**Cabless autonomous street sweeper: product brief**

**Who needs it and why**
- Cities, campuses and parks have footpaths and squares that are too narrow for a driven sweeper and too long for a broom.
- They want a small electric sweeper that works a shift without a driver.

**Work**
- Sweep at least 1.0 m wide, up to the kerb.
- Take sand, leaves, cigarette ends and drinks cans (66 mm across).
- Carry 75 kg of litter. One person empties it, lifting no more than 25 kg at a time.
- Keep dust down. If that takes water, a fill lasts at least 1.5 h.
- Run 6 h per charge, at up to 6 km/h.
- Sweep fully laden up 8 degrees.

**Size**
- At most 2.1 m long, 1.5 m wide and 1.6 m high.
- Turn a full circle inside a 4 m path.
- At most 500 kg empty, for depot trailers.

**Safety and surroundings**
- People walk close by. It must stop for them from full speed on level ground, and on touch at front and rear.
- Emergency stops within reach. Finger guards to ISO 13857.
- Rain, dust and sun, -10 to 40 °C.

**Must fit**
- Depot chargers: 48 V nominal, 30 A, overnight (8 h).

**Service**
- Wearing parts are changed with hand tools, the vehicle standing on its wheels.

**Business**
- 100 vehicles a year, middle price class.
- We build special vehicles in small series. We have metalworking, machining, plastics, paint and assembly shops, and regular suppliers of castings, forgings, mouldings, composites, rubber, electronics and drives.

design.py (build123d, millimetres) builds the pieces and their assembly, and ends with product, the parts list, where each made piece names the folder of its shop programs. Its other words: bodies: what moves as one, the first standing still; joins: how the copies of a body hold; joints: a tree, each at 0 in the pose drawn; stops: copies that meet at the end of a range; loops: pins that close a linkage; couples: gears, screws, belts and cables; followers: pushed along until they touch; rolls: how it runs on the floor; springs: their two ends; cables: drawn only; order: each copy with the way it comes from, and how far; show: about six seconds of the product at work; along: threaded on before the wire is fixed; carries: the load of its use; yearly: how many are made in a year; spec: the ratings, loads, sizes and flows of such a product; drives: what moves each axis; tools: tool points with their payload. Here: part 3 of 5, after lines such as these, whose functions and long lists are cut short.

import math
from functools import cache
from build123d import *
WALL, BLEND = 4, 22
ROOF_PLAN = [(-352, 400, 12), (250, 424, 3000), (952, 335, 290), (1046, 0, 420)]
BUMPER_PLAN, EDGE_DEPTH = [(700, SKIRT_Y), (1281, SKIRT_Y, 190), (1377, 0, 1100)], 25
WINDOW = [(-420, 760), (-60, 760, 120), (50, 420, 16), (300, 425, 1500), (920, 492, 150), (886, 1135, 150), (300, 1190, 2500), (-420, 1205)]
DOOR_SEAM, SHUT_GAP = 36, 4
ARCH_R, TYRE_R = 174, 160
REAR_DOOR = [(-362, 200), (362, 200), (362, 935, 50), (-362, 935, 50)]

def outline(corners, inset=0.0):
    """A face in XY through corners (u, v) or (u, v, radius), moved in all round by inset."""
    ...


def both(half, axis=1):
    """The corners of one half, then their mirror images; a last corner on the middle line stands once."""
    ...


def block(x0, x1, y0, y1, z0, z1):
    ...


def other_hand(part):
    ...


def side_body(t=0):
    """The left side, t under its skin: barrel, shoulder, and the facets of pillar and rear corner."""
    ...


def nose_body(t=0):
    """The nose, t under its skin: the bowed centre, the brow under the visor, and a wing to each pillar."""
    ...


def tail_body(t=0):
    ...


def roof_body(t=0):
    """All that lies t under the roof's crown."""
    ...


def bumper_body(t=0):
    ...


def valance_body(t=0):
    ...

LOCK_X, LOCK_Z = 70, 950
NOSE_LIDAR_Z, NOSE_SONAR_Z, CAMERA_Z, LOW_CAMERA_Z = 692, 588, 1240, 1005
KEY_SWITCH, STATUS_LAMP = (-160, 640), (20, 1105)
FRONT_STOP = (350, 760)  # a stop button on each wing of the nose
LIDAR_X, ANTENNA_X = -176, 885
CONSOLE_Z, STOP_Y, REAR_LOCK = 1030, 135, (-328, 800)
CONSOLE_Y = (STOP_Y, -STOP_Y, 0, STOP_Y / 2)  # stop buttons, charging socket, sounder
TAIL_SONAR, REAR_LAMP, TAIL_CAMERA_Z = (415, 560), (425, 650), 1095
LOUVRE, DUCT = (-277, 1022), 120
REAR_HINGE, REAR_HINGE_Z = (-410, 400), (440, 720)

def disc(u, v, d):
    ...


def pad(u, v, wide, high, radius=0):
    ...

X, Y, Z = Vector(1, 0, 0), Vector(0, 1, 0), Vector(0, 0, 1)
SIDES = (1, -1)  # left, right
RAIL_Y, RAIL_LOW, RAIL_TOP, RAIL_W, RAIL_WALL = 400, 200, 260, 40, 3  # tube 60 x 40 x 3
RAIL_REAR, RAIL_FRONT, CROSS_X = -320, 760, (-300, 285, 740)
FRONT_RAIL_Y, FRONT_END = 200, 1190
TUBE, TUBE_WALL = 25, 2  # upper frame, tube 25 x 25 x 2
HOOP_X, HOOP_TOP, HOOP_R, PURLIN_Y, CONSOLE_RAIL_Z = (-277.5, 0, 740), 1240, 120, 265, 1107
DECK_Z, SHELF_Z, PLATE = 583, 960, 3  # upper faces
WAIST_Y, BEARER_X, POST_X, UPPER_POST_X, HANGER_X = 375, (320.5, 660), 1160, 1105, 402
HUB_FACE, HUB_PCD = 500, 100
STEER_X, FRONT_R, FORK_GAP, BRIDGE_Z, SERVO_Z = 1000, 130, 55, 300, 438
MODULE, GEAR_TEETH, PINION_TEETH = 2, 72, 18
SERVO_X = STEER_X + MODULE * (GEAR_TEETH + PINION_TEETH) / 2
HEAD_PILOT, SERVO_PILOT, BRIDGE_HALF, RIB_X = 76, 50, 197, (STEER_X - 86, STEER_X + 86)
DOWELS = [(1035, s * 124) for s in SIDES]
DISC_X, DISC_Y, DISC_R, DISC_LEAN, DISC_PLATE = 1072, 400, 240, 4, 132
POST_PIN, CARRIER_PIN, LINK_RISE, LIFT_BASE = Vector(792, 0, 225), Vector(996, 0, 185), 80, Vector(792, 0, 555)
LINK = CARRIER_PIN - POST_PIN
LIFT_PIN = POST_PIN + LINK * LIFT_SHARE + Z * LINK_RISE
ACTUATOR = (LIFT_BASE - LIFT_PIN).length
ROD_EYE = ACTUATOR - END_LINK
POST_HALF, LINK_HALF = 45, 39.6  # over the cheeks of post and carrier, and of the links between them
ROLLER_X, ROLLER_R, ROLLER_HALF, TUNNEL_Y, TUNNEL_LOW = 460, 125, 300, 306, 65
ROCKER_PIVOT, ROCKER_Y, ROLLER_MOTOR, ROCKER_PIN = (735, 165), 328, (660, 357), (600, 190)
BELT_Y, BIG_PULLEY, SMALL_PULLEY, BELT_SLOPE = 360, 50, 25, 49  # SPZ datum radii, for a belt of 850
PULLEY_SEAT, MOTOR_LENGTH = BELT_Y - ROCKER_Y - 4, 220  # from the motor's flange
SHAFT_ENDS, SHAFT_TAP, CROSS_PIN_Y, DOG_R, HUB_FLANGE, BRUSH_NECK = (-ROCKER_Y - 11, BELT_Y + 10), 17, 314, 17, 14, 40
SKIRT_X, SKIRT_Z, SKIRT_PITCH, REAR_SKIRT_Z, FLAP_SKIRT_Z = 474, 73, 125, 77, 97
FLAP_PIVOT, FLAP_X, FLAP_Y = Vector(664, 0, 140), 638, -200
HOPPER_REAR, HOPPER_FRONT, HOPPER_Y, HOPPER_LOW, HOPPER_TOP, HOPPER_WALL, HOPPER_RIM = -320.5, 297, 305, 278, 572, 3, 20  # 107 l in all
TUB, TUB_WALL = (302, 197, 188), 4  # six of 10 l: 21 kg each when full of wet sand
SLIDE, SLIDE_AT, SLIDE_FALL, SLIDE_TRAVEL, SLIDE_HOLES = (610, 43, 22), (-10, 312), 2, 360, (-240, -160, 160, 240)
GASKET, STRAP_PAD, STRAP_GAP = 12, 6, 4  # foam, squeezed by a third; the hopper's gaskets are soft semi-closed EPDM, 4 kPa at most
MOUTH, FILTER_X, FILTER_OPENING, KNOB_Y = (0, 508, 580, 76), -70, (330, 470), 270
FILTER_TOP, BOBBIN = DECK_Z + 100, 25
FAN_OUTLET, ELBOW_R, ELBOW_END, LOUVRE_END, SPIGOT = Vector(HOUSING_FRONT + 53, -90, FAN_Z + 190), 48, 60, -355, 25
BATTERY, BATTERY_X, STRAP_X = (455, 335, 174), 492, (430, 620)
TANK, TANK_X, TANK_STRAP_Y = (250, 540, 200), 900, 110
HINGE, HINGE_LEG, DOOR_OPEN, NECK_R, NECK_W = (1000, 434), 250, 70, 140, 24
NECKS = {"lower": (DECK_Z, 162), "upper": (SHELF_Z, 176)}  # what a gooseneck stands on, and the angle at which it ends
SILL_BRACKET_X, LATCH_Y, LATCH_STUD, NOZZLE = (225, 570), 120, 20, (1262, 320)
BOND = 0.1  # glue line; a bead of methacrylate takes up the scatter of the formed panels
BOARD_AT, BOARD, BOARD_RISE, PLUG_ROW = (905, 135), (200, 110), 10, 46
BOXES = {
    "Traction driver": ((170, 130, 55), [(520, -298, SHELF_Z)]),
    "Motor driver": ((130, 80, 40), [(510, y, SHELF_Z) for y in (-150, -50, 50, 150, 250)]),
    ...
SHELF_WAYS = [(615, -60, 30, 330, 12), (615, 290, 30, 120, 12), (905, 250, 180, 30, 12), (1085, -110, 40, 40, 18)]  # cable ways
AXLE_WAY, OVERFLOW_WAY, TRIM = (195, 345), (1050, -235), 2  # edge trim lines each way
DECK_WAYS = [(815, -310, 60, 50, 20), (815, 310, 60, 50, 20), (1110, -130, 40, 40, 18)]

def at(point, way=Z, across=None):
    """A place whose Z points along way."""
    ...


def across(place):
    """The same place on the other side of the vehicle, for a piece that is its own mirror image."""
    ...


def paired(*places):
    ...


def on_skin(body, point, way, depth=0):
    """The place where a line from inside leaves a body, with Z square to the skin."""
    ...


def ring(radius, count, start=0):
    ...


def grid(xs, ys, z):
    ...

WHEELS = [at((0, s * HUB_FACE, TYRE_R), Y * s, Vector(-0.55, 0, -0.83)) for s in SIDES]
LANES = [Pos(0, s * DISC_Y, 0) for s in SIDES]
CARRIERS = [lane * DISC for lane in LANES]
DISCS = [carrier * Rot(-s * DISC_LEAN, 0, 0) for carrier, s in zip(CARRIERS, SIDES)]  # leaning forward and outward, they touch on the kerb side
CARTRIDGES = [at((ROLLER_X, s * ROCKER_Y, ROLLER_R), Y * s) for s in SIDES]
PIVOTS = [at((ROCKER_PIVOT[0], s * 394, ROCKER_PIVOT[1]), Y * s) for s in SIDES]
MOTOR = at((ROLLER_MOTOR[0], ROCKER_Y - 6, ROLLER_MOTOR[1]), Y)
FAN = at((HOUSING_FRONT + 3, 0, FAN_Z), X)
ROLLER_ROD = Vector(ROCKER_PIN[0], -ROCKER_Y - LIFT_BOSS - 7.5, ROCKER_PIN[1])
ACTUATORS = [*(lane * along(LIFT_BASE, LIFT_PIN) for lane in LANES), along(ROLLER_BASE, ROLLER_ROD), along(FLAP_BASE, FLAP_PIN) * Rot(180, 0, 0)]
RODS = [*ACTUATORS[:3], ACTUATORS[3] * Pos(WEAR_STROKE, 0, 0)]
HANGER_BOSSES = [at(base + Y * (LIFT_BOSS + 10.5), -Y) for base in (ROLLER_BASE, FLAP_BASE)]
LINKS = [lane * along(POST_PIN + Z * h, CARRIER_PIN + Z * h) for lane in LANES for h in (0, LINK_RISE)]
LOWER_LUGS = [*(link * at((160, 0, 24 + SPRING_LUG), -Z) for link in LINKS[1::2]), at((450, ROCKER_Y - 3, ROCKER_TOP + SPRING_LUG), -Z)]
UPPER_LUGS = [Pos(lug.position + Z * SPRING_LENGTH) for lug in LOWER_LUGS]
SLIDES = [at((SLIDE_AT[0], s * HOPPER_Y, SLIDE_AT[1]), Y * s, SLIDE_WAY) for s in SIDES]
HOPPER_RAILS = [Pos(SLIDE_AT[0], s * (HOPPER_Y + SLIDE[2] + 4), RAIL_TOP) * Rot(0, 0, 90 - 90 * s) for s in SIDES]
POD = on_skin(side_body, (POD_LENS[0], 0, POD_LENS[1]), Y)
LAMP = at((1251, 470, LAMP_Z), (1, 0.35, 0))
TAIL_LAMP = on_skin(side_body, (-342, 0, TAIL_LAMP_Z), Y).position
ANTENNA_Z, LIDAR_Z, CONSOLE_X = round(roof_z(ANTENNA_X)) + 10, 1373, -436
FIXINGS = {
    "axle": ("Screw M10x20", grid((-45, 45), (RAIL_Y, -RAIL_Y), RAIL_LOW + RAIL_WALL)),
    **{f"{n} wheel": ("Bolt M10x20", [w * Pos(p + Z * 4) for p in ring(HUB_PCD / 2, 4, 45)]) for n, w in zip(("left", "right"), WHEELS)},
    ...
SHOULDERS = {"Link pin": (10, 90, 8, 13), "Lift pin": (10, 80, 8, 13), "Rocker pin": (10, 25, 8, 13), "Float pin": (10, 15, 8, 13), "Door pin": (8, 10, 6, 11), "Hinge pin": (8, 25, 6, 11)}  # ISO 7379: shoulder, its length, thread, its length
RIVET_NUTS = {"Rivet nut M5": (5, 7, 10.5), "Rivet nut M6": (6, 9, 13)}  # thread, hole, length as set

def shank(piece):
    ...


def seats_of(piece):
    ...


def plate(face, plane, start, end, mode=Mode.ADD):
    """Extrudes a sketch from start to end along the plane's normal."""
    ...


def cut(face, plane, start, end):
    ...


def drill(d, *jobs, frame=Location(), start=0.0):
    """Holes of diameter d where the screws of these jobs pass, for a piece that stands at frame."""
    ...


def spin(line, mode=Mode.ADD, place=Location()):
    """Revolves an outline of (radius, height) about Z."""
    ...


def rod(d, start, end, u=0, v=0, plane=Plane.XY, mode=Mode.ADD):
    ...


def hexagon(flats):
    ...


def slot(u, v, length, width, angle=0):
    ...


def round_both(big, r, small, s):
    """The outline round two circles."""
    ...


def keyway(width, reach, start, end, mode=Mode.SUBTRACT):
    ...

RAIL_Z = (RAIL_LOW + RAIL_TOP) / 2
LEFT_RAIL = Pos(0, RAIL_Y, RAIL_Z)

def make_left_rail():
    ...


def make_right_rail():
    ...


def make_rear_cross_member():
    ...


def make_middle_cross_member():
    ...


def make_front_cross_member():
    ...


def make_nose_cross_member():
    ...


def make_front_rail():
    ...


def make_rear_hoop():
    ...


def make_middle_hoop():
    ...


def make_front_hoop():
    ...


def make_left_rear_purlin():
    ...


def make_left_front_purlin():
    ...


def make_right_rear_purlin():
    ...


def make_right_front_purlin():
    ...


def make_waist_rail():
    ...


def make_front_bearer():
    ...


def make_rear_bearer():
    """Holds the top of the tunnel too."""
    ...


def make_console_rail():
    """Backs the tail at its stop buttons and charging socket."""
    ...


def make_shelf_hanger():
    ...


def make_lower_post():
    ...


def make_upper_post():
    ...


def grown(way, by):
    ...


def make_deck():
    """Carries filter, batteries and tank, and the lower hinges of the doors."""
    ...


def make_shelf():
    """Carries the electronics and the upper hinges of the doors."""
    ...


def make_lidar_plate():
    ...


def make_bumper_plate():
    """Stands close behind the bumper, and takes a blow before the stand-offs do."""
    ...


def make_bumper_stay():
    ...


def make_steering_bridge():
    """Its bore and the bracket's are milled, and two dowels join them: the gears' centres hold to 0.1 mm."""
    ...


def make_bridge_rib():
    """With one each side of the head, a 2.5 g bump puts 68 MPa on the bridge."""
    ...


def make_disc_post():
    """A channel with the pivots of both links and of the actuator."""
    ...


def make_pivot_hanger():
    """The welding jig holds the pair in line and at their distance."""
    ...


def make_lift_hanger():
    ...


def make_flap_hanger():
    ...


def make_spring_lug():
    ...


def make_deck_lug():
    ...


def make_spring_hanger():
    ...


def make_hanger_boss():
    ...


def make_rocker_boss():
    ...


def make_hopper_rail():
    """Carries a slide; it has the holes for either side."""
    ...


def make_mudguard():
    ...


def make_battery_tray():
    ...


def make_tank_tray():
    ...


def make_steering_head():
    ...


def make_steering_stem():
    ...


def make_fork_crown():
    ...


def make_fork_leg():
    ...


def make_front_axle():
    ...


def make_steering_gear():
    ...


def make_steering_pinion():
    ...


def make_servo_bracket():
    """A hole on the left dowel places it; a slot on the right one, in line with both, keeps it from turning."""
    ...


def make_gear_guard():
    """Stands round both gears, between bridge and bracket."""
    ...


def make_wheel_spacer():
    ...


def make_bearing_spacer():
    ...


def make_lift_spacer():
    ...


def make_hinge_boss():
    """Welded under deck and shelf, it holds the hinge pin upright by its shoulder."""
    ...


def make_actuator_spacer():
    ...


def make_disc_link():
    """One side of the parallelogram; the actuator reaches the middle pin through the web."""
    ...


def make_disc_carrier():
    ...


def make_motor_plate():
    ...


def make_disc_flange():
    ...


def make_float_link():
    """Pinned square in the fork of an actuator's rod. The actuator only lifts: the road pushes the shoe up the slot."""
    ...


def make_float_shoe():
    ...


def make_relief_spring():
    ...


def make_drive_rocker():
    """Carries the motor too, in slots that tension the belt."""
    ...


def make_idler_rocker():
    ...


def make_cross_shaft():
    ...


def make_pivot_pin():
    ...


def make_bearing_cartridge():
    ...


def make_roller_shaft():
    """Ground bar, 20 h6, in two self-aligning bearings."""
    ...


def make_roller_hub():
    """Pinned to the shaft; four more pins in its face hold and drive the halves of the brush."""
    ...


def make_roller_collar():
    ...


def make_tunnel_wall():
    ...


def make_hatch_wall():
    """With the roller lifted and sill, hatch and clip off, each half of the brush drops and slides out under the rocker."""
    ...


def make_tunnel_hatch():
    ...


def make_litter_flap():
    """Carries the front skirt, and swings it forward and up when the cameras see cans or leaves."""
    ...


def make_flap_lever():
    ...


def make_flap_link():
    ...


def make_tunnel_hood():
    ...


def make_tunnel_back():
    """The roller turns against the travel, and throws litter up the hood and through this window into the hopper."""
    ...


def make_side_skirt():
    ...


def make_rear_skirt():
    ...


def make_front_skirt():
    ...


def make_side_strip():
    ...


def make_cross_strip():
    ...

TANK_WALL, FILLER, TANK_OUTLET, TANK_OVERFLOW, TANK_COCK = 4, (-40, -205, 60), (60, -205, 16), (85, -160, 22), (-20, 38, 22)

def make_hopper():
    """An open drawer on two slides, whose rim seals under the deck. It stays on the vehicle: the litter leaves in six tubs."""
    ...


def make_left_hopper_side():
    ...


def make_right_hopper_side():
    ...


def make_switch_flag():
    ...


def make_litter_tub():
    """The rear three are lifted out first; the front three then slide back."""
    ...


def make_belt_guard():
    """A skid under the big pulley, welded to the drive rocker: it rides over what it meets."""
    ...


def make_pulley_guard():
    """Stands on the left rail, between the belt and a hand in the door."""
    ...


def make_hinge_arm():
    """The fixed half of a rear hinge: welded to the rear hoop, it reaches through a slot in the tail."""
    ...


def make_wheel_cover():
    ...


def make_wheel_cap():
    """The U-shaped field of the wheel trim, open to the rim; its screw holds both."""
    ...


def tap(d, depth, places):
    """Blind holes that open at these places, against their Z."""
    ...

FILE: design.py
def threads(d, pitch, depth, places, male=False):
    return [{"male": male, "d": d, "pitch": pitch, "from": list(p.position), "to": list((p * Pos(0, 0, -depth)).position)} for p in places]


PAD_TAPS = grid((-45, 45), (RAIL_Y, -RAIL_Y), RAIL_LOW)
HUB_TAPS = [Pos(p) for p in ring(HUB_PCD / 2, 4, 45)]
MOTOR_TAPS = [Pos(p) for p in ring(50, 4, 45)]
NOSE_LIDAR_TAPS = [at((1215, y, NOSE_LIDAR_Z - 40), -Z) for y in (-35, 35)]
ROOF_LIDAR_TAPS = [at((0, y, 0), -Z) for y in (-24, 24)]
CHANNEL_TAPS, BAR_TAPS = [Pos(x, 0, SLIDE[2]) for x in SLIDE_HOLES], [at((x, 0, 0), -Z) for x in SLIDE_HOLES]
BOBBIN_TAPS = [at((0, 0, 0), -Z), Pos(0, 0, BOBBIN)]
HANDLE_TAPS = [at((s * 80, 0, 0), -Z) for s in SIDES]


def make_transaxle():
    """Tubes, split gear case with differential, finned motor and spring-applied brake."""
    with BuildPart() as part:
        rod(50, -457, 457, 0, TYRE_R, Plane.XZ)
        for start, end, more in ((-70, 20, 0), (-31, -19, 16)):
            rod(164 + more, start, end, 0, TYRE_R, Plane.XZ)
            rod(128 + more, start, end, -130, TYRE_R + 5, Plane.XZ)
        plate(outline([(p.X - 130, p.Y + TYRE_R + 5) for a, b in zip(ring(64, 20), ring(56, 20, 9)) for p in (a, b)]), Plane.XZ, -270, -70)
        rod(104, -335, -270, -130, TYRE_R + 5, Plane.XZ)
        add(block(-110, -60, 180, 250, 195, 230))
        for s in SIDES:
            plate(pad(0, s * RAIL_Y, 116, 40, 6), Plane.XY, RAIL_LOW - 20, RAIL_LOW)
            rod(25.2, s * 457, s * 395, 0, TYRE_R, Plane.XZ, Mode.SUBTRACT)
        tap(10, 20, PAD_TAPS)
    return part.part


def make_axle_hub():
    with BuildPart() as part:
        spin([(0, -102), (12.5, -102), (12.5, -42.7), (75, -42.7), (75, -8), (66, -8), (66, 0), (28, 0), (28, 4), (0, 4)])
        tap(10, 22, HUB_TAPS)
        tap(8, 20, [Pos(0, 0, 4)])
    return part.part


def make_rear_rim():
    with BuildPart() as part:
        spin([(28.2, 0), (97, 0), (97, -25), (100, -25), (100, 64), (97, 64), (97, 4), (28.2, 4)])
        drill(11, "left wheel", frame=WHEELS[0])
    return part.part


def tyre(radius, bead, start, end):
    with BuildPart() as part:
        grooves = [p for k in (0.3, 0.5, 0.7) for z in [start + (end - start) * k] for p in ((radius, z - 2), (radius - 4, z - 2), (radius - 4, z + 2), (radius, z + 2))]
        spin([(bead, start + 1), (bead + 12, start), (radius, start, 18), *grooves, (radius, end, 18), (bead + 12, end), (bead, end - 1)])
    return part.part


def make_rear_tyre():
    return tyre(TYRE_R, 100, -25, 65)


def make_front_tyre():
    return tyre(FRONT_R, 85, -42, 42)


def make_front_rim():
    with BuildPart() as part:
        spin([(23.49, -45), (31, -45), (31, -4), (81, -4), (81, -40), (85, -40), (85, 40), (81, 40), (81, 4), (31, 4), (31, 45), (23.49, 45), (23.49, 31), (20, 31), (20, -31), (23.49, -31)])
    return part.part


def sleeve(bore, outside, start, end):
    with BuildPart() as part:
        rod(outside, start, end)
        rod(bore, start, end, mode=Mode.SUBTRACT)
    return part.part


def make_inner_ring():
    """Balls and cage are drawn as one rib on it"""
    with BuildPart() as part:
        spin([(10, 0), (14.3, 0), (14.3, 3), (19, 3), (19, 11), (14.3, 11), (14.3, 14), (10, 14)])
    return part.part


def make_outer_ring():
    """With both seals."""
    with BuildPart() as part:
        spin([(14.6, 0), (23.5, 0), (23.5, 14), (14.6, 14), (14.6, 11.03), (19.03, 11.03), (19.03, 2.97), (14.6, 2.97)])
    return part.part


def make_aligning_inner_ring():
    """Both rows of balls are drawn as one rib on it"""
    with BuildPart() as part:
        spin([(10, 0), (14, 0), (14, 3), (19, 3), (19, 15), (14, 15), (14, 18), (10, 18)])
    return part.part


def make_aligning_outer_ring():
    with BuildPart() as part:
        spin([(14.6, 0), (23.5, 0), (23.5, 18), (14.6, 18), (14.6, 15.03), (19.03, 15.03), (19.03, 2.97), (14.6, 2.97)])
    return part.part


def make_taper_cone():
    """With its rollers, as one cone"""
    with BuildPart() as part:
        spin([(15, 0), (25, 0), (20, 17), (15, 17)])
    return part.part


def make_taper_cup():
    with BuildPart() as part:
        spin([(25.1, 0), (31, 0), (31, 17), (20.1, 17)])
    return part.part


def make_stem_seal():
    return sleeve(40, 62, 0, 7)


def make_end_washer():
    return sleeve(9, 28, 0, 3)


def make_small_washer():
    return sleeve(5.5, 18, 0, 2)


def make_stem_washer():
    return sleeve(25.1, 40, 0, 4)


def make_washer():
    return sleeve(6.4, 12, 0, 1.6)


def make_thick_washer():
    return sleeve(10.5, 25, 0, 4)


def make_wide_washer():
    return sleeve(6.4, 18, 0, 1.6)


def make_wave_washer():
    return sleeve(8.4, 15, 0, 0.5)


def make_float_washer():
    return make_thick_washer()


def make_insert():
    """As melted in; its knurl, 8.7 across, is left out"""
    return sleeve(6, 8.08, -12.7, 0)


def make_roller_pin():
    return sleeve(3.6, 6.02, -12, 12)


def make_fork_pin():
    return sleeve(6, 10.02, -10, 10)


def make_dowel():
    with BuildPart() as part:
        rod(8, 0, 12)
    return part.part


def bush(bore, outside, length, flange, thick):
    with BuildPart() as part:
        spin([(bore / 2, -length), (outside / 2, -length), (outside / 2, 0), (flange / 2, 0), (flange / 2, thick), (bore / 2, thick)])
    return part.part


def make_link_bush():
    return bush(10.06, 12, 4, 18, 1)


def make_door_bush():
    return bush(8.05, 10, 8.5, 15, 1)


def make_pivot_bush():
    return bush(20, 23, 20, 30, 1.5)


def key(width, high, length):
    with BuildPart() as part:
        plate(slot(0, 0, length, width, 90), Plane.YZ, 0, high)
    return part.part


def make_stem_key():
    return key(8, 7, 20)


def make_pulley_key():
    return key(6, 6, 16)


def make_steering_servo():
    with BuildPart() as part:
        plate(pad(0, 0, 80, 80, 6), Plane.XY, 0, 8)
        spin([(0, 30), (8.6, 30), (8.6, -4), (SERVO_PILOT / 2 - 0.01, -4), (SERVO_PILOT / 2 - 0.01, 8), (31, 8), (31, 85), (29, 85), (29, 190, 4), (0, 190)])
        rod(17.2, 0, 8, mode=Mode.SUBTRACT)
        drill(6.6, "servo", frame=Pos(SERVO_X, 0, SERVO_Z))
    return part.part


def make_servo_shaft():
    with BuildPart() as part:
        spin([(0, -42), (7, -42), (7, -20), (8.5, -20), (8.5, 29.8), (0, 29.8)])
        keyway(5, 9, -40, -22, Mode.ADD)
        tap(5, 12, [at((0, 0, -42), -Z)])
    return part.part


def make_encoder():
    with BuildPart() as part:
        plate(slot(0, 0, 70, 16, 90), Plane.XY, 0, 3)
        rod(40, 0, 36)
        drill(5.5, "encoder", frame=Pos(STEER_X, 0, SERVO_Z))
    return part.part


def make_encoder_magnet():
    with BuildPart() as part:
        rod(5.97, -18, -2)
    return part.part


def make_disc_gearmotor():
    with BuildPart() as part:
        plate(pad(0, 0, 90, 90, 6), Plane.XY, DISC_PLATE, DISC_PLATE + 10)
        spin([(0, 165), (12.6, 165), (12.6, DISC_PLATE - 6), (20, DISC_PLATE - 6), (20, DISC_PLATE + 5), (40, DISC_PLATE + 5), (40, 215), (37, 215), (37, 320, 6), (0, 320)])
        rod(25.2, DISC_PLATE, 165, mode=Mode.SUBTRACT)
        drill(6.6, "left gearmotor", frame=DISCS[0])
    return part.part


def make_disc_shaft():
    with BuildPart() as part:
        spin([(0, 84), (10, 84), (10, 120), (12.5, 120), (12.5, 164.8), (0, 164.8)])
        keyway(6, 12.5, 88, 116, Mode.ADD)
        tap(8, 22, [at((0, 0, 84), -Z)])
    return part.part


def make_disc_brush():
    """A plastic head with a flared ring of tufts, drawn as one fluted cone"""
    with BuildPart() as part:
        tufts = lambda r, deep: outline([(p.X, p.Y) for a, b in zip(ring(r, 72), ring(r - deep, 72, 2.5)) for p in (a, b)])
        loft([tufts(DISC_R, 30), Plane.XY.offset(92) * tufts(102, 8)], ruled=True)
        spin([(0, -1), (186, -1), (60, 93), (0, 93)], Mode.SUBTRACT)
        spin([(20.3, 88), (105, 88), (105, 106, 4), (20.3, 106)])
        drill(6.6, "left brush", frame=DISCS[0])
    return part.part


def make_actuator():
    with BuildPart() as part:
        rod(22, -10, 10, plane=Plane.XZ)
        add(block(0, 16, -10, 10, -11, 11))
        plate(pad(0, 19, 40, 78, 18), Plane.YZ, 15, 54)
        rod(32, 54, 160, plane=Plane.YZ)
        rod(36, 54, 150, 0, 39, Plane.YZ)
        rod(10.1, -10, 10, plane=Plane.XZ, mode=Mode.SUBTRACT)
        rod(20.2, 56, 160, plane=Plane.YZ, mode=Mode.SUBTRACT)
    return part.part


def make_actuator_rod():
    with BuildPart() as part:
        rod(20, 92, ROD_EYE + 11, plane=Plane.YZ)
        cut(pad(ROD_EYE, 0, 24.2, 22), Plane.XZ, -3.1, 3.1)
        rod(10, -11, 11, ROD_EYE, 0, Plane.XZ, Mode.SUBTRACT)
    return part.part

def make_roller_brush():
    """One of two half shells, with five rows of bristles that are drawn solid"""
    with BuildPart() as part:
        rod(96, HUB_FLANGE - ROLLER_HALF, ROLLER_HALF)
        rod(BRUSH_NECK, -ROLLER_HALF, 0)
        for angle in range(-72, 73, 36):
            plate(Rot(0, 0, angle) * outline([(40, -5), (ROLLER_R - 1, -11), (ROLLER_R - 0.1, 0), (ROLLER_R - 1, 11), (40, 5)]), Plane.XY, HUB_FLANGE - ROLLER_HALF, ROLLER_HALF)
        add(block(-50, 0.5, -50, 50, -ROLLER_HALF, ROLLER_HALF), mode=Mode.SUBTRACT)
        for d, start, end in ((20, -ROLLER_HALF, ROLLER_HALF), (47, ROLLER_HALF - HUB_FLANGE, ROLLER_HALF), (26, -ROLLER_HALF, HUB_FLANGE - ROLLER_HALF)):
            rod(d, start, end, mode=Mode.SUBTRACT)
        for p in ring(DOG_R, 4, -45)[:2]:
            rod(6.3, ROLLER_HALF - 2 * HUB_FLANGE, ROLLER_HALF, p.X, p.Y, mode=Mode.SUBTRACT)
    return part.part


def band_clip(d):
    with BuildPart() as part:
        add(sleeve(d, d + 1.6, 0, 12))
        plate(pad(0, d / 2 + 5.2, 22, 10, 2), Plane.XY, 0, 12)
    return part.part


def make_brush_clip():
    return band_clip(BRUSH_NECK)


def make_hose_clip():
    return band_clip(DUCT + 4)


def make_exhaust_hose():
    """Falls toward the louvre, so that rain runs out."""
    with BuildPart() as part:
        start, end = Vector(ELBOW_END, FAN_OUTLET.Y, FAN_OUTLET.Z + ELBOW_R), Vector(LOUVRE_END, *LOUVRE)
        with BuildLine():
            for point, way in ((start, -X), (end, X)):
                Line(point - way * SPIGOT, point)
                TangentArc(point, (start + end) / 2, tangent=way)
        sweep(Plane(start + X * SPIGOT, z_dir=X) * (disc(0, 0, DUCT + 4) - disc(0, 0, DUCT)))
    return part.part


def make_roller_motor():
    with BuildPart() as part:
        plate(pad(0, 0, 90, 90, 10), Plane.XY, -10, 0)
        spin([(0, -MOTOR_LENGTH), (44, -MOTOR_LENGTH, 8), (44, -10), (0, -10)])
        tap(18.2, 40, [Pos()])
        tap(6, 10, MOTOR_TAPS)
    return part.part


def make_roller_motor_shaft():
    with BuildPart() as part:
        spin([(0, -39.8), (9, -39.8), (9, PULLEY_SEAT), (7, PULLEY_SEAT), (7, PULLEY_SEAT + 19), (0, PULLEY_SEAT + 19)])
        keyway(5, 9, PULLEY_SEAT + 2, PULLEY_SEAT + 17, Mode.ADD)
        tap(5, 12, [Pos(0, 0, PULLEY_SEAT + 19)])
    return part.part


def pulley(datum, bore, start, end, hub, key):
    """An SPZ pulley; the belt's middle is at z = 0."""
    with BuildPart() as part:
        spin([(bore / 2, start), (hub, start), (hub, -8), (datum + 2, -8), (datum + 2, -4.85), (datum - 9, -1.1), (datum - 9, 1.1), (datum + 2, 4.85), (datum + 2, 8), (hub, 8), (hub, end), (bore / 2, end)])
        keyway(*key, start, end)
    return part.part


def make_big_pulley():
    return pulley(BIG_PULLEY, 20.02, -12, 11, 14, (6, 12.8))


def make_small_pulley():
    return pulley(SMALL_PULLEY, 14.02, -10, 10, 13, (5, 9.3))


def belt_face(grow):
    """The outline round both pulleys, grow outside their datum lines."""
    return round_both(Vector(ROLLER_X, ROLLER_R), BIG_PULLEY + grow, Vector(ROLLER_MOTOR), SMALL_PULLEY + grow)


def make_belt():
    with BuildPart() as part:
        plate(belt_face(2), Plane.XZ, -4.85, 4.85)
        cut(belt_face(-6), Plane.XZ, -5, 5)
        for s in SIDES:
            loft([Plane.XZ.offset(s * 2.12) * belt_face(-6), Plane.XZ.offset(s * 5.19) * belt_face(3)], ruled=True, mode=Mode.SUBTRACT)
    return part.part


def make_fan():
    """A scroll that draws on its axis and blows upward through a finger guard."""
    with BuildPart() as part:
        plate(pad(0, 0, 150, 360, 10), Plane.XY, 0, 4)
        rod(296, 0, 92)
        plate(pad(95, 90, 190, 112), Plane.XY, 8, 92)
        spin([(0, 92), (48, 92), (48, 225, 8), (0, 225)])
        rod(288, 12, 88, mode=Mode.SUBTRACT)
        cut(pad(96, 90, 192, 104), Plane.XY, 12, 88)
        rod(130, 0, 12, mode=Mode.SUBTRACT)
        rod(14.2, 88, 140, mode=Mode.SUBTRACT)
        drill(6.6, "fan", frame=FAN)
        for k in range(-4, 5):
            plate(pad(188.5, 90 + 10.6 * k, 3, 2), Plane.XY, 12, 88)
    return part.part


def make_impeller():
    with BuildPart() as part:
        rod(240, 80, 83)
        rod(14, 70, 139.8)
        for k in range(9):
            plate(Rot(0, 0, 40 * k) * Pos(90, 0) * Rot(0, 0, 35) * pad(0, 0, 60, 2), Plane.XY, 18, 80)
    return part.part


def make_filter():
    """Pleated polyester in a frame with its own gasket; 21 of its 50 pleats are drawn"""
    with BuildPart() as part:
        plate(pad(0, 0, 380, 520, 4), Plane.XY, 0, 100)
        plate(pad(0, 0, FILTER_OPENING[0] - 0.5, FILTER_OPENING[1] - 0.5, 20), Plane.XY, -3, 0)
        cut(pad(0, 0, 300, 440), Plane.XY, -3, 4)
        cut(pad(0, 0, 340, 480), Plane.XY, 4, 100)
        folds = [(-170 + 340 * k / 42, 6 + 86 * (k % 2)) for k in range(43)]
        plate(outline([*folds, *((x, z + 4) for x, z in reversed(folds))]), Plane.XZ, -240, 240)
    return part.part


def make_bobbin():
    with BuildPart() as part:
        rod(20, 0, BOBBIN)
        tap(6, 8, BOBBIN_TAPS)
    return part.part


def slide_section(play):
    """The bar, with a rib for each row of balls"""
    return outline(both([(15, 0), (15, 7), (17, 7), (17, 11), (15, 11), (15, 15.4)], 0), -play)


def make_slide_channel():
    """Its pin stops the bar at both ends."""
    with BuildPart() as part:
        length, high, wide = SLIDE
        plate(pad(0, 0, length, high), Plane.XY, 3, wide)
        cut(slide_section(0.1), Plane.YZ, -length / 2, length / 2)
        rod(8, 12, wide, 10 - length / 2)
        tap(6, 6.5, CHANNEL_TAPS)
    return part.part


def make_slide_bar():
    with BuildPart() as part:
        plate(slide_section(0), Plane.YZ, -SLIDE[0] / 2, SLIDE[0] / 2)
        cut(slot(10 + (SLIDE_TRAVEL - SLIDE[0]) / 2, 0, SLIDE_TRAVEL + 8.2, 8.2), Plane.XY, 11.5, 16)
        tap(6, 10, BAR_TAPS)
    return part.part


def make_battery():
    with BuildPart() as part:
        plate(pad(0, BATTERY[2] / 2, *BATTERY[1:], 5), Plane.YZ, -BATTERY[0] / 2, BATTERY[0] / 2)
        chamfer(part.edges().filter_by(Axis.Y).group_by(Axis.Z)[0], 1.5)
        plate(pad(195, 0, 40, 70, 5), Plane.XY, BATTERY[2], BATTERY[2] + 16)
    return part.part


def case(name):
    """A boxed unit; each is drawn with the same two fixing ears, ribs and plug block"""
    with BuildPart() as part:
        (length, width, high), _ = BOXES[name]
        plate(pad(0, 0, length + 30, min(width, 30), 4), Plane.XY, 0, 3)
        plate(pad(0, 0, length, width, 5), Plane.XY, 0, high)
        plate(pad(length / 2 - 14, 0, 20, width - 12, 2), Plane.XY, high, high + 10)
        for k in range(1 - width // 24, width // 24):
            cut(pad(-16, 12 * k, length - 40, 6), Plane.XY, high - 5, high)
        for s in SIDES:
            rod(5.5, 0, 3, s * (length / 2 + 8), mode=Mode.SUBTRACT)
    return part.part


def make_traction_driver():
    return case("Traction driver")


def make_motor_driver():
    return case("Motor driver")


def make_contactor():
    return case("Contactor")


def make_fuse_box():
    return case("Fuse box")


def make_safety_relay():
    return case("Safety relay")


def make_converter_24_v():
    return case("Converter 24 V")


def make_converter_12_v():
    return case("Converter 12 V")


def make_router():
    return case("Router")


def make_computer():
    return case("Computer")


def make_positioning_receiver():
    return case("Positioning receiver")


def make_main_switch():
    return case("Main switch")


def make_water_pump():
    return case("Water pump")


def make_shaker():
    return case("Shaker")


def make_nose_lidar():
    with BuildPart() as part:
        plate(pad(0, NOSE_LIDAR_Z, 130, 80, 8), Plane.YZ, 1190, 1310)
        tap(5, 10, NOSE_LIDAR_TAPS)
    return part.part


def make_lidar_window():
    with BuildPart() as part:
        plate(pad(0, NOSE_LIDAR_Z, 126, 76, 8), Plane.YZ, 1310, 1313)
    return part.part


def make_roof_lidar():
    with BuildPart() as part:
        spin([(0, 0), (86, 0), (86, 8), (81, 10), (73, 56, 8), (40, 67, 60), (0, 68)])
        tap(6, 15, ROOF_LIDAR_TAPS)
    return part.part


def make_antenna():
    with BuildPart() as part:
        spin([(8.5, 0), (20, 0), (60, 16, 3), (58, 32, 14), (30, 48, 40), (0, 49), (0, 18), (7.94, 18), (7.94, 4), (8.5, 4)])
    return part.part


def make_sonar():
    with BuildPart() as part:
        spin([(0, -22), (10.5, -22), (10.5, 5), (12.5, 5), (12.5, 7), (8, 7), (8, 6), (0, 6)])
    return part.part


def make_camera():
    with BuildPart() as part:
        spin([(0, -34), (10.95, -34), (10.95, 0), (7, 0), (5, 2), (0, 3)])
    return part.part


def make_lamp():
    with BuildPart() as part:
        spin([(0, -18), (7.95, -18), (7.95, 0, 2), (0, 0)])
    return part.part


def make_tail_lamp():
    return make_lamp()


def make_lock_body():
    with BuildPart() as part:
        spin([(6, -9.6), (9.5, -9.6), (9.5, 12), (13, 12), (12, 15), (6, 15)])
    return part.part


def make_lock_core():
    with BuildPart() as part:
        rod(11.8, -9.7, 15)
        plate(pad(0, 0, 8, 8), Plane.XY, -12.6, -9.7)
        cut(pad(0, 0, 7, 2), Plane.XY, 9, 15)
    return part.part


def make_lock_cam():
    with BuildPart() as part:
        plate(slot(17, 0, 54, 18), Plane.XY, -12.6, -9.7)
        cut(pad(0, 0, 8, 8), Plane.XY, -13, -9)
    return part.part


def make_stop_button():
    with BuildPart() as part:
        spin([(0, -50), (10, -50), (10, -20), (11, -20), (11, 0), (15, 0), (15, 10), (9, 10), (9, 16), (20, 16), (20, 26, 6), (0, 28)])
    return part.part


def make_charging_socket():
    with BuildPart() as part:
        spin([(0, -40), (10, -40), (10, -20), (11, -20), (11, 0), (19, 0), (19, 12, 3), (0, 12)])
    return part.part


def make_key_switch():
    with BuildPart() as part:
        spin([(0, -40), (10, -40), (10, -20), (11, -20), (11, 0), (16, 0), (14, 5), (9, 5), (9, 7), (0, 7)])
        cut(pad(0, 0, 9, 2), Plane.XY, 1, 7)
    return part.part


def make_sounder():
    with BuildPart() as part:
        spin([(0, -40), (10, -40), (10, -20), (11, -20), (11, 0), (15, 0), (15, 10, 2), (4, 10), (4, 6), (0, 6)])
    return part.part


def grommet(hole, sheet):
    with BuildPart() as part:
        r = hole / 2
        spin([(r - 4, -sheet - 2), (r + 2, -sheet - 2), (r + 2, -sheet), (r, -sheet), (r, 0), (r + 4, 0), (r + 4, 3), (r - 4, 3)])
    return part.part


def make_deck_grommet():
    return grommet(28, PLATE)


def make_lidar_grommet():
    return grommet(20, 4)


def make_housing_grommet():
    return grommet(20, 2)


def edge_trim(way):
    """A U-section laid round a cable way."""
    with BuildPart() as part:
        for by, start, end in ((TRIM + 4, 0, 1.5), (TRIM, -PLATE, 0), (TRIM + 2, -PLATE - 1.5, -PLATE)):
            plate(pad(0, 0, *grown(way, by)[2:]), Plane.XY, start, end)
        cut(pad(0, 0, *way[2:]), Plane.XY, -PLATE - 2, 2)
    return part.part


def make_side_way_trim():
    return edge_trim(DECK_WAYS[0])


def make_nose_way_trim():
    return edge_trim(DECK_WAYS[2])


def make_long_way_trim():
    return edge_trim(SHELF_WAYS[0])


def make_short_way_trim():
    return edge_trim(SHELF_WAYS[1])


def make_board_way_trim():
    return edge_trim(SHELF_WAYS[2])


def flanged_nut(d, flats, high):
    with BuildPart() as part:
        add(nut(d, flats, high))
        add(sleeve(d, 3 * d, 0, 1.2))
    return part.part


def make_weld_nut():
    return flanged_nut(5, 9, 3.9)


def make_filter_nut():
    return flanged_nut(6, 10, 5.8)


def rivet_nut(piece):
    """Flush type; the bulge that setting raises behind the sheet is left out"""
    with BuildPart() as part:
        d, hole, length = RIVET_NUTS[piece]
        spin([(d / 2 + 0.3, 0), (hole / 2, 0), (hole / 2, length), (d / 2, length), (d / 2, PLATE), (d / 2 + 0.3, PLATE)])
    return part.part


def make_rivet_nut_m5():
    return rivet_nut("Rivet nut M5")


def make_rivet_nut_m6():
    return rivet_nut("Rivet nut M6")


def make_latch_stud():
    with BuildPart() as part:
        rod(8, 0, LATCH_STUD)
    return part.part


def make_hopper_switch():
    with BuildPart() as part:
        rod(18, 0, 45)
        rod(12, 45, 58)
    return part.part


def make_switch_nut():
    return nut(18, 24, 4)


def make_filler_cap():
    """Its bead snaps under the tank's wall."""
    with BuildPart() as part:
        r = FILLER[2] / 2
        spin([(0, -10), (r - 1, -10), (r + 0.8, -TANK_WALL - 0.6), (r, -TANK_WALL - 0.2), (r, 0), (37, 0), (37, 16, 4), (0, 16)])
    return part.part


def make_dip_tube():
    with BuildPart() as part:
        spin([(3, -188), (5, -188), (5, -9), (7.5, -9), (8.8, -TANK_WALL - 0.6), (8, -TANK_WALL - 0.2), (8, 0), (11, 0), (11, 4), (3.5, 4), (3.5, 20), (2.5, 20), (2.5, 0), (3, 0)])
    return part.part


TANK_BUSH = [(6, -9), (10.5, -9), (11.8, -TANK_WALL - 0.6), (11, -TANK_WALL - 0.2), (11, 0), (16, 0), (16, 4)]


def make_overflow_spigot():
    with BuildPart() as part:
        spin([*TANK_BUSH, (7.5, 4), (7.5, 24), (6, 24)])
    return part.part


def make_tank_cock():
    """Fills the tank from a hose at the right door, and drains it. Its ball is left out"""
    with BuildPart() as part:
        spin([*TANK_BUSH, (13, 4), (13, 46), (8, 46), (8, 70), (6, 70)])
        rod(8, 10, 20, 0, 25, Plane.YZ)
        plate(slot(0, 25, 44, 10), Plane.YZ, 20, 26)
    return part.part


def make_spray_nozzle():
    with BuildPart() as part:
        plate(hexagon(14), Plane.XY, 0, 7)
        rod(9, 7, 14)
        rod(10, -10, 0)
        rod(3, -10, 14, mode=Mode.SUBTRACT)
    return part.part


def make_hopper_handle():
    with BuildPart() as part:
        plate(outline(both([(92, 0), (86, 40, 14)], 0)), Plane.XZ, -11, 11)
        cut(outline(both([(68, -1), (66, 28, 6)], 0)), Plane.XZ, -11, 11)
        tap(6, 12, HANDLE_TAPS)
    return part.part


def make_safety_edge():
    """A hollow rubber profile round the front of the bumper, which gives 20 mm after it has switched; drawn solid"""
    with BuildPart() as part:
        loft([Plane.XY.offset(z) * outline(both(BUMPER_PLAN), -depth) for z, depth in ((158, EDGE_DEPTH - 10), (168, EDGE_DEPTH), (194, EDGE_DEPTH), (204, EDGE_DEPTH - 10))], ruled=True)
        add(bumper_body(-BOND), mode=Mode.SUBTRACT)
        add(block(600, 1170, -700, 700, 100, 300), mode=Mode.SUBTRACT)
    return part.part


def make_rear_edge():
    """The same profile across the valance"""
    with BuildPart() as part:
        add(valance_body(-EDGE_DEPTH))
        add(block(-500, -320, -410, 410, 158, 204), mode=Mode.INTERSECT)
        add(valance_body(-BOND), mode=Mode.SUBTRACT)
    return part.part


def lip_seal(body, band, plane, start, end):
    """Stuck behind the edge of an opening; the door shuts on its free half"""
    with BuildPart() as part:
        add(body(WALL + BOND))
        plate(band, plane, start, end, Mode.INTERSECT)
        add(body(WALL + 2), mode=Mode.SUBTRACT)
    return part.part


@cache
def make_left_door_seal():
    band = outline(WINDOW, -12) - (outline(WINDOW, 14) - pad(DOOR_SEAM, 800, 26, 1000))
    return lip_seal(side_body, band - [pad(HOOP_X[1], LOCK_Z, 120, 108), pad(*STATUS_LAMP, 20, 20), pad(-400, 1000, 200, 600)], Plane.XZ, -600, -295)


def make_right_door_seal():
    return other_hand(make_left_door_seal())


def make_rear_door_seal():
    return lip_seal(tail_body, outline(REAR_DOOR, -12) - [outline(REAR_DOOR, 14), pad(0, 500, 800, 720)], Plane.YZ, -500, -270)


def make_light_strip():
    with BuildPart() as part:
        add(roof_body(BOND))
        plate(outline(both(ROOF_PLAN), -12).cut(outline(both(ROOF_PLAN), -3), pad(-400, 0, 200, 1000)).face(), Plane.XY, 1200, 1400, Mode.INTERSECT)
        add(roof_body(2), mode=Mode.SUBTRACT)
    return part.part


def fastener(piece):
    """A standard screw, shoulder screw, knob or spacer; the head bears on z = 0."""
    with BuildPart() as part:
        if piece in SHOULDERS:
            d, length, thread, _ = SHOULDERS[piece]
            rod(d - 0.03, -length, 0)
            rod(thread, -shank(piece), -length)
            rod(1.6 * d, 0, 0.7 * d)
            cut(hexagon(d / 2), Plane.XY, 0.3 * d, 0.7 * d)
        elif "knob" in piece:
            rod(6, -shank(piece), 0)
            rod(14, 0, 10)
            plate(outline([(p.X, p.Y, 3) for a, b in zip(ring(19, 6), ring(12, 6, 30)) for p in (a, b)]), Plane.XY, 10, 22)
        elif piece.startswith("Panel"):
            spin([(0, -shank(piece)), (3, -shank(piece)), (3, 0), (11, 0), (11, 2), (5, 2), (5, 8), (0, 8)])
            cut(hexagon(5), Plane.XY, 4.7, 8)
        elif piece == "Board spacer":
            rod(3, -6, 0)
            plate(hexagon(5.5), Plane.XY, 0, BOARD_RISE)
            rod(3, 3, BOARD_RISE, mode=Mode.SUBTRACT)
        else:
            d = int(piece.rpartition("M")[2].partition("x")[0])
            rod(d, -shank(piece), 0)
            if piece.startswith("Bolt"):
                plate(hexagon(16), Plane.XY, 0, 6.4)
            elif piece.startswith("Button"):
                spin([(0, 0), (0.875 * d, 0), (0.875 * d, 0.2 * d), (0.38 * d, 0.55 * d), (0, 0.55 * d)])
                cut(hexagon({5: 3, 6: 4, 8: 5}[d]), Plane.XY, 0.2 * d, d)
            else:
                head, socket = {3: (5.5, 2.5), 5: (8.5, 4), 6: (10, 5), 8: (13, 6), 10: (16, 8)}[d]
                rod(head, 0, d)
                cut(hexagon(socket), Plane.XY, 0.45 * d, d)
    return part.part


def nut(d, flats, high):
    with BuildPart() as part:
        plate(hexagon(flats), Plane.XY, 0, high)
        rod(d, 0, high, mode=Mode.SUBTRACT)
    return part.part


def make_stem_nut():
    with BuildPart() as part:
        add(sleeve(25, 38, 0, 10.5))
        for k in range(4):
            cut(Rot(0, 0, 90 * k) * pad(19, 0, 4, 5), Plane.XY, 0, 10.5)
    return part.part


def locking_nut(d, flats, high, collar):
    with BuildPart() as part:
        add(nut(d, flats, high))
        add(sleeve(d, flats - 0.6, high, high + collar))
    return part.part


def make_locking_nut_m6():
    return locking_nut(6, 10, 5.2, 1.8)


def make_locking_nut_m8():
    return locking_nut(8, 13, 6.8, 2.4)


def make_latch_nut():
    return make_locking_nut_m8()


def make_nozzle_nut():
    return nut(10, 16, 5)


def make_panel_nut():
    return nut(22, 27, 5)


def make_stalk_nut():
    return nut(16, 24, 8)


def make_lock_nut():
    return nut(19, 24, 3)


# ---------------------------------------------------------------- Assembly
def set_at(piece, places):
    return [place * piece for place in places]


def upright(point, way):
    """The place of a flat piece whose Y points up."""
    return at(point, way, Z.cross(way))


SKIRTS = [upright((SKIRT_X, s * (TUNNEL_Y + 3) - 1, SKIRT_Z), Y * s) for s in SIDES]
CROSS_SKIRTS = [upright((305, 0, REAR_SKIRT_Z), -X), upright((FLAP_X, 0, FLAP_SKIRT_Z), -X)]
STEM_AT, HEAD_AT, FRONT_WHEEL = Pos(STEER_X, 0, 0), Pos(STEER_X, 0, BRIDGE_Z), at((STEER_X, 0, FRONT_R), Y)
PINION_AT = Pos(SERVO_X, 0, SERVO_Z) * Rot(0, 0, 180 / PINION_TEETH)
BEARINGS = [FRONT_WHEEL * Pos(0, 0, z) for z in (-45, 31)]
ROLLER_AT = at((ROLLER_X, 0, ROLLER_R), Y)
ROLLER_PINS = [*(at((0, 0, s * CROSS_PIN_Y), Y) for s in SIDES), *(Pos(p + Z * (ROLLER_HALF - HUB_FLANGE)) for p in ring(DOG_R, 4, 45))]
ROD_ENDS = [place * Pos(ACTUATOR, 0, 0) for place in RODS]
TUBS = [Pos((HOPPER_REAR + HOPPER_FRONT + i * (TUB[0] + 2)) / 2, j * (TUB[1] + 1), HOPPER_LOW + HOPPER_WALL) for i in SIDES for j in (1, 0, -1)]
CONSOLE = [at((CONSOLE_X, y, CONSOLE_Z), -X) for y in CONSOLE_Y]
LATCHES = [upright((RAIL_REAR, s * LATCH_Y, 235), -X) for s in SIDES]
STRAP_PADS = [*(Pos(x, s * BATTERY[1] / 2, BATTERY[2]) for x in STRAP_X for s in SIDES), *(Pos(TANK_X, s * TANK_STRAP_Y, TANK[2]) * Rot(0, 0, 90) for s in SIDES)]
STRAP_PADS = [Pos(0, 0, DECK_Z + 1.5 + STRAP_GAP - STRAP_PAD) * place for place in STRAP_PADS]
TANK_AT, ANTENNA_AT = Pos(TANK_X, 0, DECK_Z + 1.5), Pos(ANTENNA_X, 0, ANTENNA_Z)
LEFT_LAMPS = [LAMP * Pos(0, 0, 1), at(TAIL_LAMP + Y * 8.8, Y)]
SIDE_CAMERA = at(POD.position + Y * 26, Y)
NOSE_SONAR = Pos(-5 + BOND, 0, 0) * at(on_skin(nose_body, (1000, 0, NOSE_SONAR_Z), X).position + X * 0.6, X)
TAIL_SONARS = paired(at(on_skin(tail_body, (0, *TAIL_SONAR), -X).position + X * 1.7, -X))
REAR_LAMPS = paired(at(on_skin(tail_body, (0, *REAR_LAMP), -X).position - X * 4, -X))
STATUS_LAMPS = paired(at(on_skin(side_body, (STATUS_LAMP[0], 0, STATUS_LAMP[1]), Y).position + Y * 3.5, Y))
LOW_CAMERA = at(on_skin(nose_body, (1000, 0, LOW_CAMERA_Z), X).position + X * 1.5, X)
TAIL_CAMERA = at(on_skin(tail_body, (0, 0, TAIL_CAMERA_Z), -X).position - X * 1.5, -X)
KEY_AT = on_skin(nose_body, (1000, KEY_SWITCH[0] - 0.8, KEY_SWITCH[1]), X)
FRONT_STOPS = paired(on_skin(nose_body, (1000, FRONT_STOP[0] - 0.7, FRONT_STOP[1] + 0.4), X))
OVERFLOW = TANK_AT * Pos(*TANK_OVERFLOW[:2], TANK[2])

if __name__ == "__main__":
    assembly = Compound(children=[
        LEFT_RAIL * make_left_rail(),  # Left rail-1
        across(LEFT_RAIL) * make_right_rail(),  # Right rail-1
        Pos(CROSS_X[0], 0, RAIL_Z) * make_rear_cross_member(),  # Rear cross member-1
        Pos(CROSS_X[1], 0, RAIL_Z) * make_middle_cross_member(),  # Middle cross member-1
        Pos(CROSS_X[2], 0, RAIL_Z) * make_front_cross_member(),  # Front cross member-1
        Pos(FRONT_END - RAIL_W / 2, 0, RAIL_Z) * make_nose_cross_member(),  # Nose cross member-1
        *set_at(make_front_rail(), [Pos(0, s * FRONT_RAIL_Y, RAIL_Z) for s in SIDES]),  # Front rail
        Pos(HOOP_X[0], 0, 0) * make_rear_hoop(),  # Rear hoop-1
        Pos(HOOP_X[1], 0, 0) * make_middle_hoop(),  # Middle hoop-1
        Pos(HOOP_X[2], 0, 0) * make_front_hoop(),  # Front hoop-1
        Pos(0, PURLIN_Y, HOOP_TOP) * make_left_rear_purlin(),  # Left rear purlin-1
        Pos(0, -PURLIN_Y, HOOP_TOP) * make_right_rear_purlin(),  # Right rear purlin-1
        Pos(0, PURLIN_Y, HOOP_TOP) * make_left_front_purlin(),  # Left front purlin-1
        Pos(0, -PURLIN_Y, HOOP_TOP) * make_right_front_purlin(),  # Right front purlin-1
        *set_at(make_waist_rail(), [Pos(0, s * WAIST_Y, DECK_Z - PLATE - TUBE / 2) for s in SIDES]),  # Waist rail
        Pos(BEARER_X[0], 0, DECK_Z - PLATE - TUBE / 2) * make_rear_bearer(),  # Rear bearer-1
        Pos(BEARER_X[1], 0, DECK_Z - PLATE - TUBE / 2) * make_front_bearer(),  # Front bearer-1
        Pos(HOOP_X[0], 0, CONSOLE_RAIL_Z) * make_console_rail(),  # Console rail-1
        *set_at(make_lower_post(), [Pos(POST_X, s * FRONT_RAIL_Y, 0) for s in SIDES]),  # Lower post
        *set_at(make_upper_post(), [Pos(UPPER_POST_X, s * FRONT_RAIL_Y, 0) for s in SIDES]),  # Upper post
        *set_at(make_shelf_hanger(), [Pos(HANGER_X, s * PURLIN_Y, 0) for s in SIDES]),  # Shelf hanger
        Location() * make_deck(),  # Deck-1
        Location() * make_shelf(),  # Shelf-1
        Location() * make_lidar_plate(),  # Lidar plate-1
        Location() * make_bumper_plate(),  # Bumper plate-1
        *set_at(make_bumper_stay(), [Pos(0, 0, RAIL_LOW - 2) * Rot(a, 0, 0) for a in (0, 180)]),  # Bumper stay
        Location() * make_steering_bridge(),  # Steering bridge-1
        *set_at(make_bridge_rib(), [Pos(x, 0, 0) for x in RIB_X]),  # Bridge rib
        *set_at(make_dowel(), [Pos(*dowel, BRIDGE_Z - 6) for dowel in DOWELS]),  # Dowel
        *set_at(make_disc_post(), LANES),  # Disc post
        *set_at(make_pivot_hanger(), [upright(p.position, Plane(p).z_dir) for p in PIVOTS]),  # Pivot hanger
        Location() * make_lift_hanger(),  # Lift hanger-1
        Location() * make_flap_hanger(),  # Flap hanger-1
        *set_at(make_hanger_boss(), HANGER_BOSSES),  # Hanger boss
        *set_at(make_deck_lug(), UPPER_LUGS[:2]),  # Deck lug
        UPPER_LUGS[2] * make_spring_hanger(),  # Spring hanger-1
        *set_at(make_hinge_boss(), [at((HINGE[0], s * HINGE[1], z - PLATE), -Z) for s in SIDES for z, _ in NECKS.values()]),  # Hinge boss
        *set_at(make_hinge_arm(), [Pos(*REAR_HINGE, z) for z in REAR_HINGE_Z]),  # Hinge arm
        *set_at(make_mudguard(), [Pos(0, s * (RAIL_Y + RAIL_W / 2), 0) * Rot(0, 0, 90 - 90 * s) for s in SIDES]),  # Mudguard
        *set_at(make_hopper_rail(), HOPPER_RAILS),  # Hopper rail
        Pos(BATTERY_X, 0, DECK_Z) * make_battery_tray(),  # Battery tray-1
        Pos(TANK_X, 0, DECK_Z) * make_tank_tray(),  # Tank tray-1
        Location() * make_transaxle(),  # Transaxle-1
        *set_at(make_axle_hub(), WHEELS),  # Axle hub
        *set_at(make_rear_rim(), WHEELS),  # Rear rim
        *set_at(make_rear_tyre(), WHEELS),  # Rear tyre
        *set_at(make_wheel_cover(), WHEELS),  # Wheel cover
        *set_at(make_wheel_cap(), WHEELS),  # Wheel cap
        HEAD_AT * make_steering_head(),  # Steering head-1
        STEM_AT * make_steering_stem(),  # Steering stem-1
        STEM_AT * make_fork_crown(),  # Fork crown-1
        *set_at(make_fork_leg(), [Pos(STEER_X, s * (FORK_GAP + 4), FRONT_R) for s in SIDES]),  # Fork leg
        *set_at(make_taper_cone(), [HEAD_AT * Pos(0, 0, -2), HEAD_AT * Pos(0, 0, 90) * Rot(180, 0, 0)]),  # Taper cone
        *set_at(make_taper_cup(), [HEAD_AT * Pos(0, 0, -2), HEAD_AT * Pos(0, 0, 90) * Rot(180, 0, 0)]),  # Taper cup
        HEAD_AT * Pos(0, 0, -11) * make_stem_seal(),  # Stem seal-1
        STEM_AT * Pos(11, 0, 402) * make_stem_key(),  # Stem key-1
        STEM_AT * Pos(0, 0, 390) * make_steering_gear(),  # Steering gear-1
        STEM_AT * Pos(0, 0, 415) * make_stem_washer(),  # Stem washer-1
        STEM_AT * Pos(0, 0, 419) * make_stem_nut(),  # Stem nut-1
        Location() * make_gear_guard(),  # Gear guard-1
        Location() * make_servo_bracket(),  # Servo bracket-1
        Pos(SERVO_X, 0, SERVO_Z) * make_steering_servo(),  # Steering servo-1
        PINION_AT * make_servo_shaft(),  # Servo shaft-1
        PINION_AT * Pos(0, 0, -44) * make_steering_pinion(),  # Steering pinion-1
        Pos(STEER_X, 0, SERVO_Z) * make_encoder(),  # Encoder-1
        Pos(STEER_X, 0, SERVO_Z) * make_encoder_magnet(),  # Encoder magnet-1
        FRONT_WHEEL * make_front_rim(),  # Front rim-1
        FRONT_WHEEL * make_front_tyre(),  # Front tyre-1
        FRONT_WHEEL * make_front_axle(),  # Front axle-1
        *set_at(make_wheel_spacer(), [FRONT_WHEEL * Pos(0, 0, z) for z in (-55, 45)]),  # Wheel spacer
        *set_at(make_inner_ring(), BEARINGS),  # Inner ring
        *set_at(make_outer_ring(), BEARINGS),  # Outer ring
        *set_at(make_disc_link(), LINKS),  # Disc link

        *set_at(make_link_bush(), [link * at((x, s * LINK_HALF, 0), Y * s) for link in LINKS for x in (0, LINK.length) for s in SIDES]),  # Link bush
        *set_at(make_disc_carrier(), CARRIERS),  # Disc carrier
        *set_at(make_motor_plate(), DISCS),  # Motor plate
        *set_at(make_disc_gearmotor(), DISCS),  # Disc gearmotor
        *set_at(make_disc_shaft(), DISCS),  # Disc shaft
        *set_at(make_disc_flange(), DISCS),  # Disc flange
        *set_at(make_disc_brush(), DISCS),  # Disc brush
        *set_at(make_end_washer(), [*(d * Pos(0, 0, 79) for d in DISCS), *(p * Pos(0, 0, -3) for p in FIXINGS["shaft ends"][1])]),  # End washer
        *set_at(make_small_washer(), [Pos(SERVO_X, 0, 392), MOTOR * Pos(0, 0, PULLEY_SEAT + 20)]),  # Small washer
        *set_at(make_actuator(), ACTUATORS),  # Actuator
        *set_at(make_actuator_rod(), RODS),  # Actuator rod
        *set_at(make_fork_pin(), [place * at((ROD_EYE, 0, 0), Y) for place in RODS]),  # Fork pin
        *set_at(make_float_link(), ROD_ENDS[:3]),  # Float link
        *set_at(make_float_shoe(), ROD_ENDS[:3]),  # Float shoe
        *set_at(make_float_washer(), [end * at((0, -3.2, 0), -Y) for end in ROD_ENDS[:3]]),  # Float washer
        *set_at(make_lift_spacer(), [lane * at(LIFT_PIN + Y * s * 7.3, Y * s) for lane in LANES for s in SIDES]),  # Lift spacer
        *set_at(make_spring_lug(), LOWER_LUGS),  # Spring lug
        *set_at(make_relief_spring(), [Pos(lug.position) for lug in LOWER_LUGS]),  # Relief spring
        *set_at(make_actuator_spacer(), [lane * at(LIFT_BASE + Y * s * 10.2, Y * s) for lane in LANES for s in SIDES]),  # Actuator spacer
        Location() * make_tunnel_back(),  # Tunnel back-1
        Pos(0, TUNNEL_Y + 1, 0) * make_tunnel_wall(),  # Tunnel wall-1
        Pos(0, -TUNNEL_Y - 1, 0) * make_hatch_wall(),  # Hatch wall-1
        Pos(0, -TUNNEL_Y - 3, 0) * make_tunnel_hatch(),  # Tunnel hatch-1
        Location() * make_litter_flap(),  # Litter flap-1
        Pos(0, FLAP_Y + 7, 0) * make_flap_lever(),  # Flap lever-1
        ROD_ENDS[3] * make_flap_link(),  # Flap link-1
        Location() * make_tunnel_hood(),  # Tunnel hood-1
        *set_at(make_side_skirt(), SKIRTS),  # Side skirt
        CROSS_SKIRTS[0] * make_rear_skirt(),  # Rear skirt-1
        CROSS_SKIRTS[1] * make_front_skirt(),  # Front skirt-1
        *set_at(make_side_strip(), [p * Pos(0, 0, 3) for p in SKIRTS]),  # Side strip
        *set_at(make_cross_strip(), [p * Pos(0, 0, 3) for p in CROSS_SKIRTS]),  # Cross strip
        at((ROCKER_PIVOT[0], 0, ROCKER_PIVOT[1]), Y) * make_cross_shaft(),  # Cross shaft-1
        Pos(0, ROCKER_Y - 3, 0) * make_drive_rocker(),  # Drive rocker-1
        Pos(0, 3 - ROCKER_Y, 0) * make_idler_rocker(),  # Idler rocker-1
        at((ROLLER_ROD.X, -ROCKER_Y, ROLLER_ROD.Z), -Y) * make_rocker_boss(),  # Rocker boss-1
        *set_at(make_pivot_bush(), [p * Pos(0, 0, -10) for p in PIVOTS]),  # Pivot bush
        *set_at(make_pivot_pin(), PIVOTS),  # Pivot pin
        *set_at(make_bearing_cartridge(), CARTRIDGES),  # Bearing cartridge
        *set_at(make_aligning_inner_ring(), [c * Pos(0, 0, -6) for c in CARTRIDGES]),  # Aligning inner ring
        *set_at(make_aligning_outer_ring(), [c * Pos(0, 0, -6) for c in CARTRIDGES]),  # Aligning outer ring
        ROLLER_AT * make_roller_shaft(),  # Roller shaft-1
        ROLLER_AT * Pos(0, 0, ROLLER_HALF) * make_roller_hub(),  # Roller hub-1
        ROLLER_AT * Pos(0, 0, 6 - ROCKER_Y) * make_roller_collar(),  # Roller collar-1
        *set_at(make_roller_pin(), [ROLLER_AT * place for place in ROLLER_PINS]),  # Roller pin
        CARTRIDGES[0] * Pos(0, 0, 12) * make_bearing_spacer(),  # Bearing spacer-1
        ROLLER_AT * Pos(6.5, 0, BELT_Y - 1) * make_pulley_key(),  # Pulley key-1
        *set_at(make_roller_brush(), [ROLLER_AT * Rot(0, 0, angle) for angle in (0, 180)]),  # Roller brush
        ROLLER_AT * Pos(0, 0, 1 - ROLLER_HALF) * make_brush_clip(),  # Brush clip-1
        MOTOR * make_roller_motor(),  # Roller motor-1
        MOTOR * make_roller_motor_shaft(),  # Roller motor shaft-1
        at((ROLLER_X, BELT_Y, ROLLER_R), Y) * make_big_pulley(),  # Big pulley-1
        at((ROLLER_MOTOR[0], BELT_Y, ROLLER_MOTOR[1]), Y) * make_small_pulley(),  # Small pulley-1
        Pos(0, BELT_Y, 0) * make_belt(),  # Belt-1
        Location() * make_belt_guard(),  # Belt guard-1
        Location() * make_pulley_guard(),  # Pulley guard-1
        Location() * make_hopper(),  # Hopper-1
        Location() * make_left_hopper_side(),  # Left hopper side-1
        Location() * make_right_hopper_side(),  # Right hopper side-1
        Location() * make_switch_flag(),  # Switch flag-1
        *set_at(make_litter_tub(), TUBS),  # Litter tub
        *set_at(make_slide_channel(), SLIDES),  # Slide channel
        *set_at(make_slide_bar(), SLIDES),  # Slide bar
        at((HOPPER_REAR, 0, 500), -X, Y) * make_hopper_handle(),  # Hopper handle-1
        *set_at(make_washer(), seats_of("Washer")),  # Washer
        *set_at(make_thick_washer(), seats_of("Thick washer")),  # Thick washer
        *set_at(make_wide_washer(), seats_of("Wide washer")),  # Wide washer
        *set_at(make_locking_nut_m6(), seats_of("Locking nut M6")),  # Locking nut M6
        *set_at(make_locking_nut_m8(), seats_of("Locking nut M8")),  # Locking nut M8
        *set_at(make_nozzle_nut(), seats_of("Nozzle nut")),  # Nozzle nut
        *set_at(make_rivet_nut_m5(), seats_of("Rivet nut M5")),  # Rivet nut M5
        *set_at(make_rivet_nut_m6(), seats_of("Rivet nut M6")),  # Rivet nut M6
        *set_at(make_weld_nut(), seats_of("Weld nut")),  # Weld nut
        *set_at(make_filter_nut(), [Pos(p.position.X, p.position.Y, DECK_Z) for p in FIXINGS["filter"][1]]),  # Filter nut
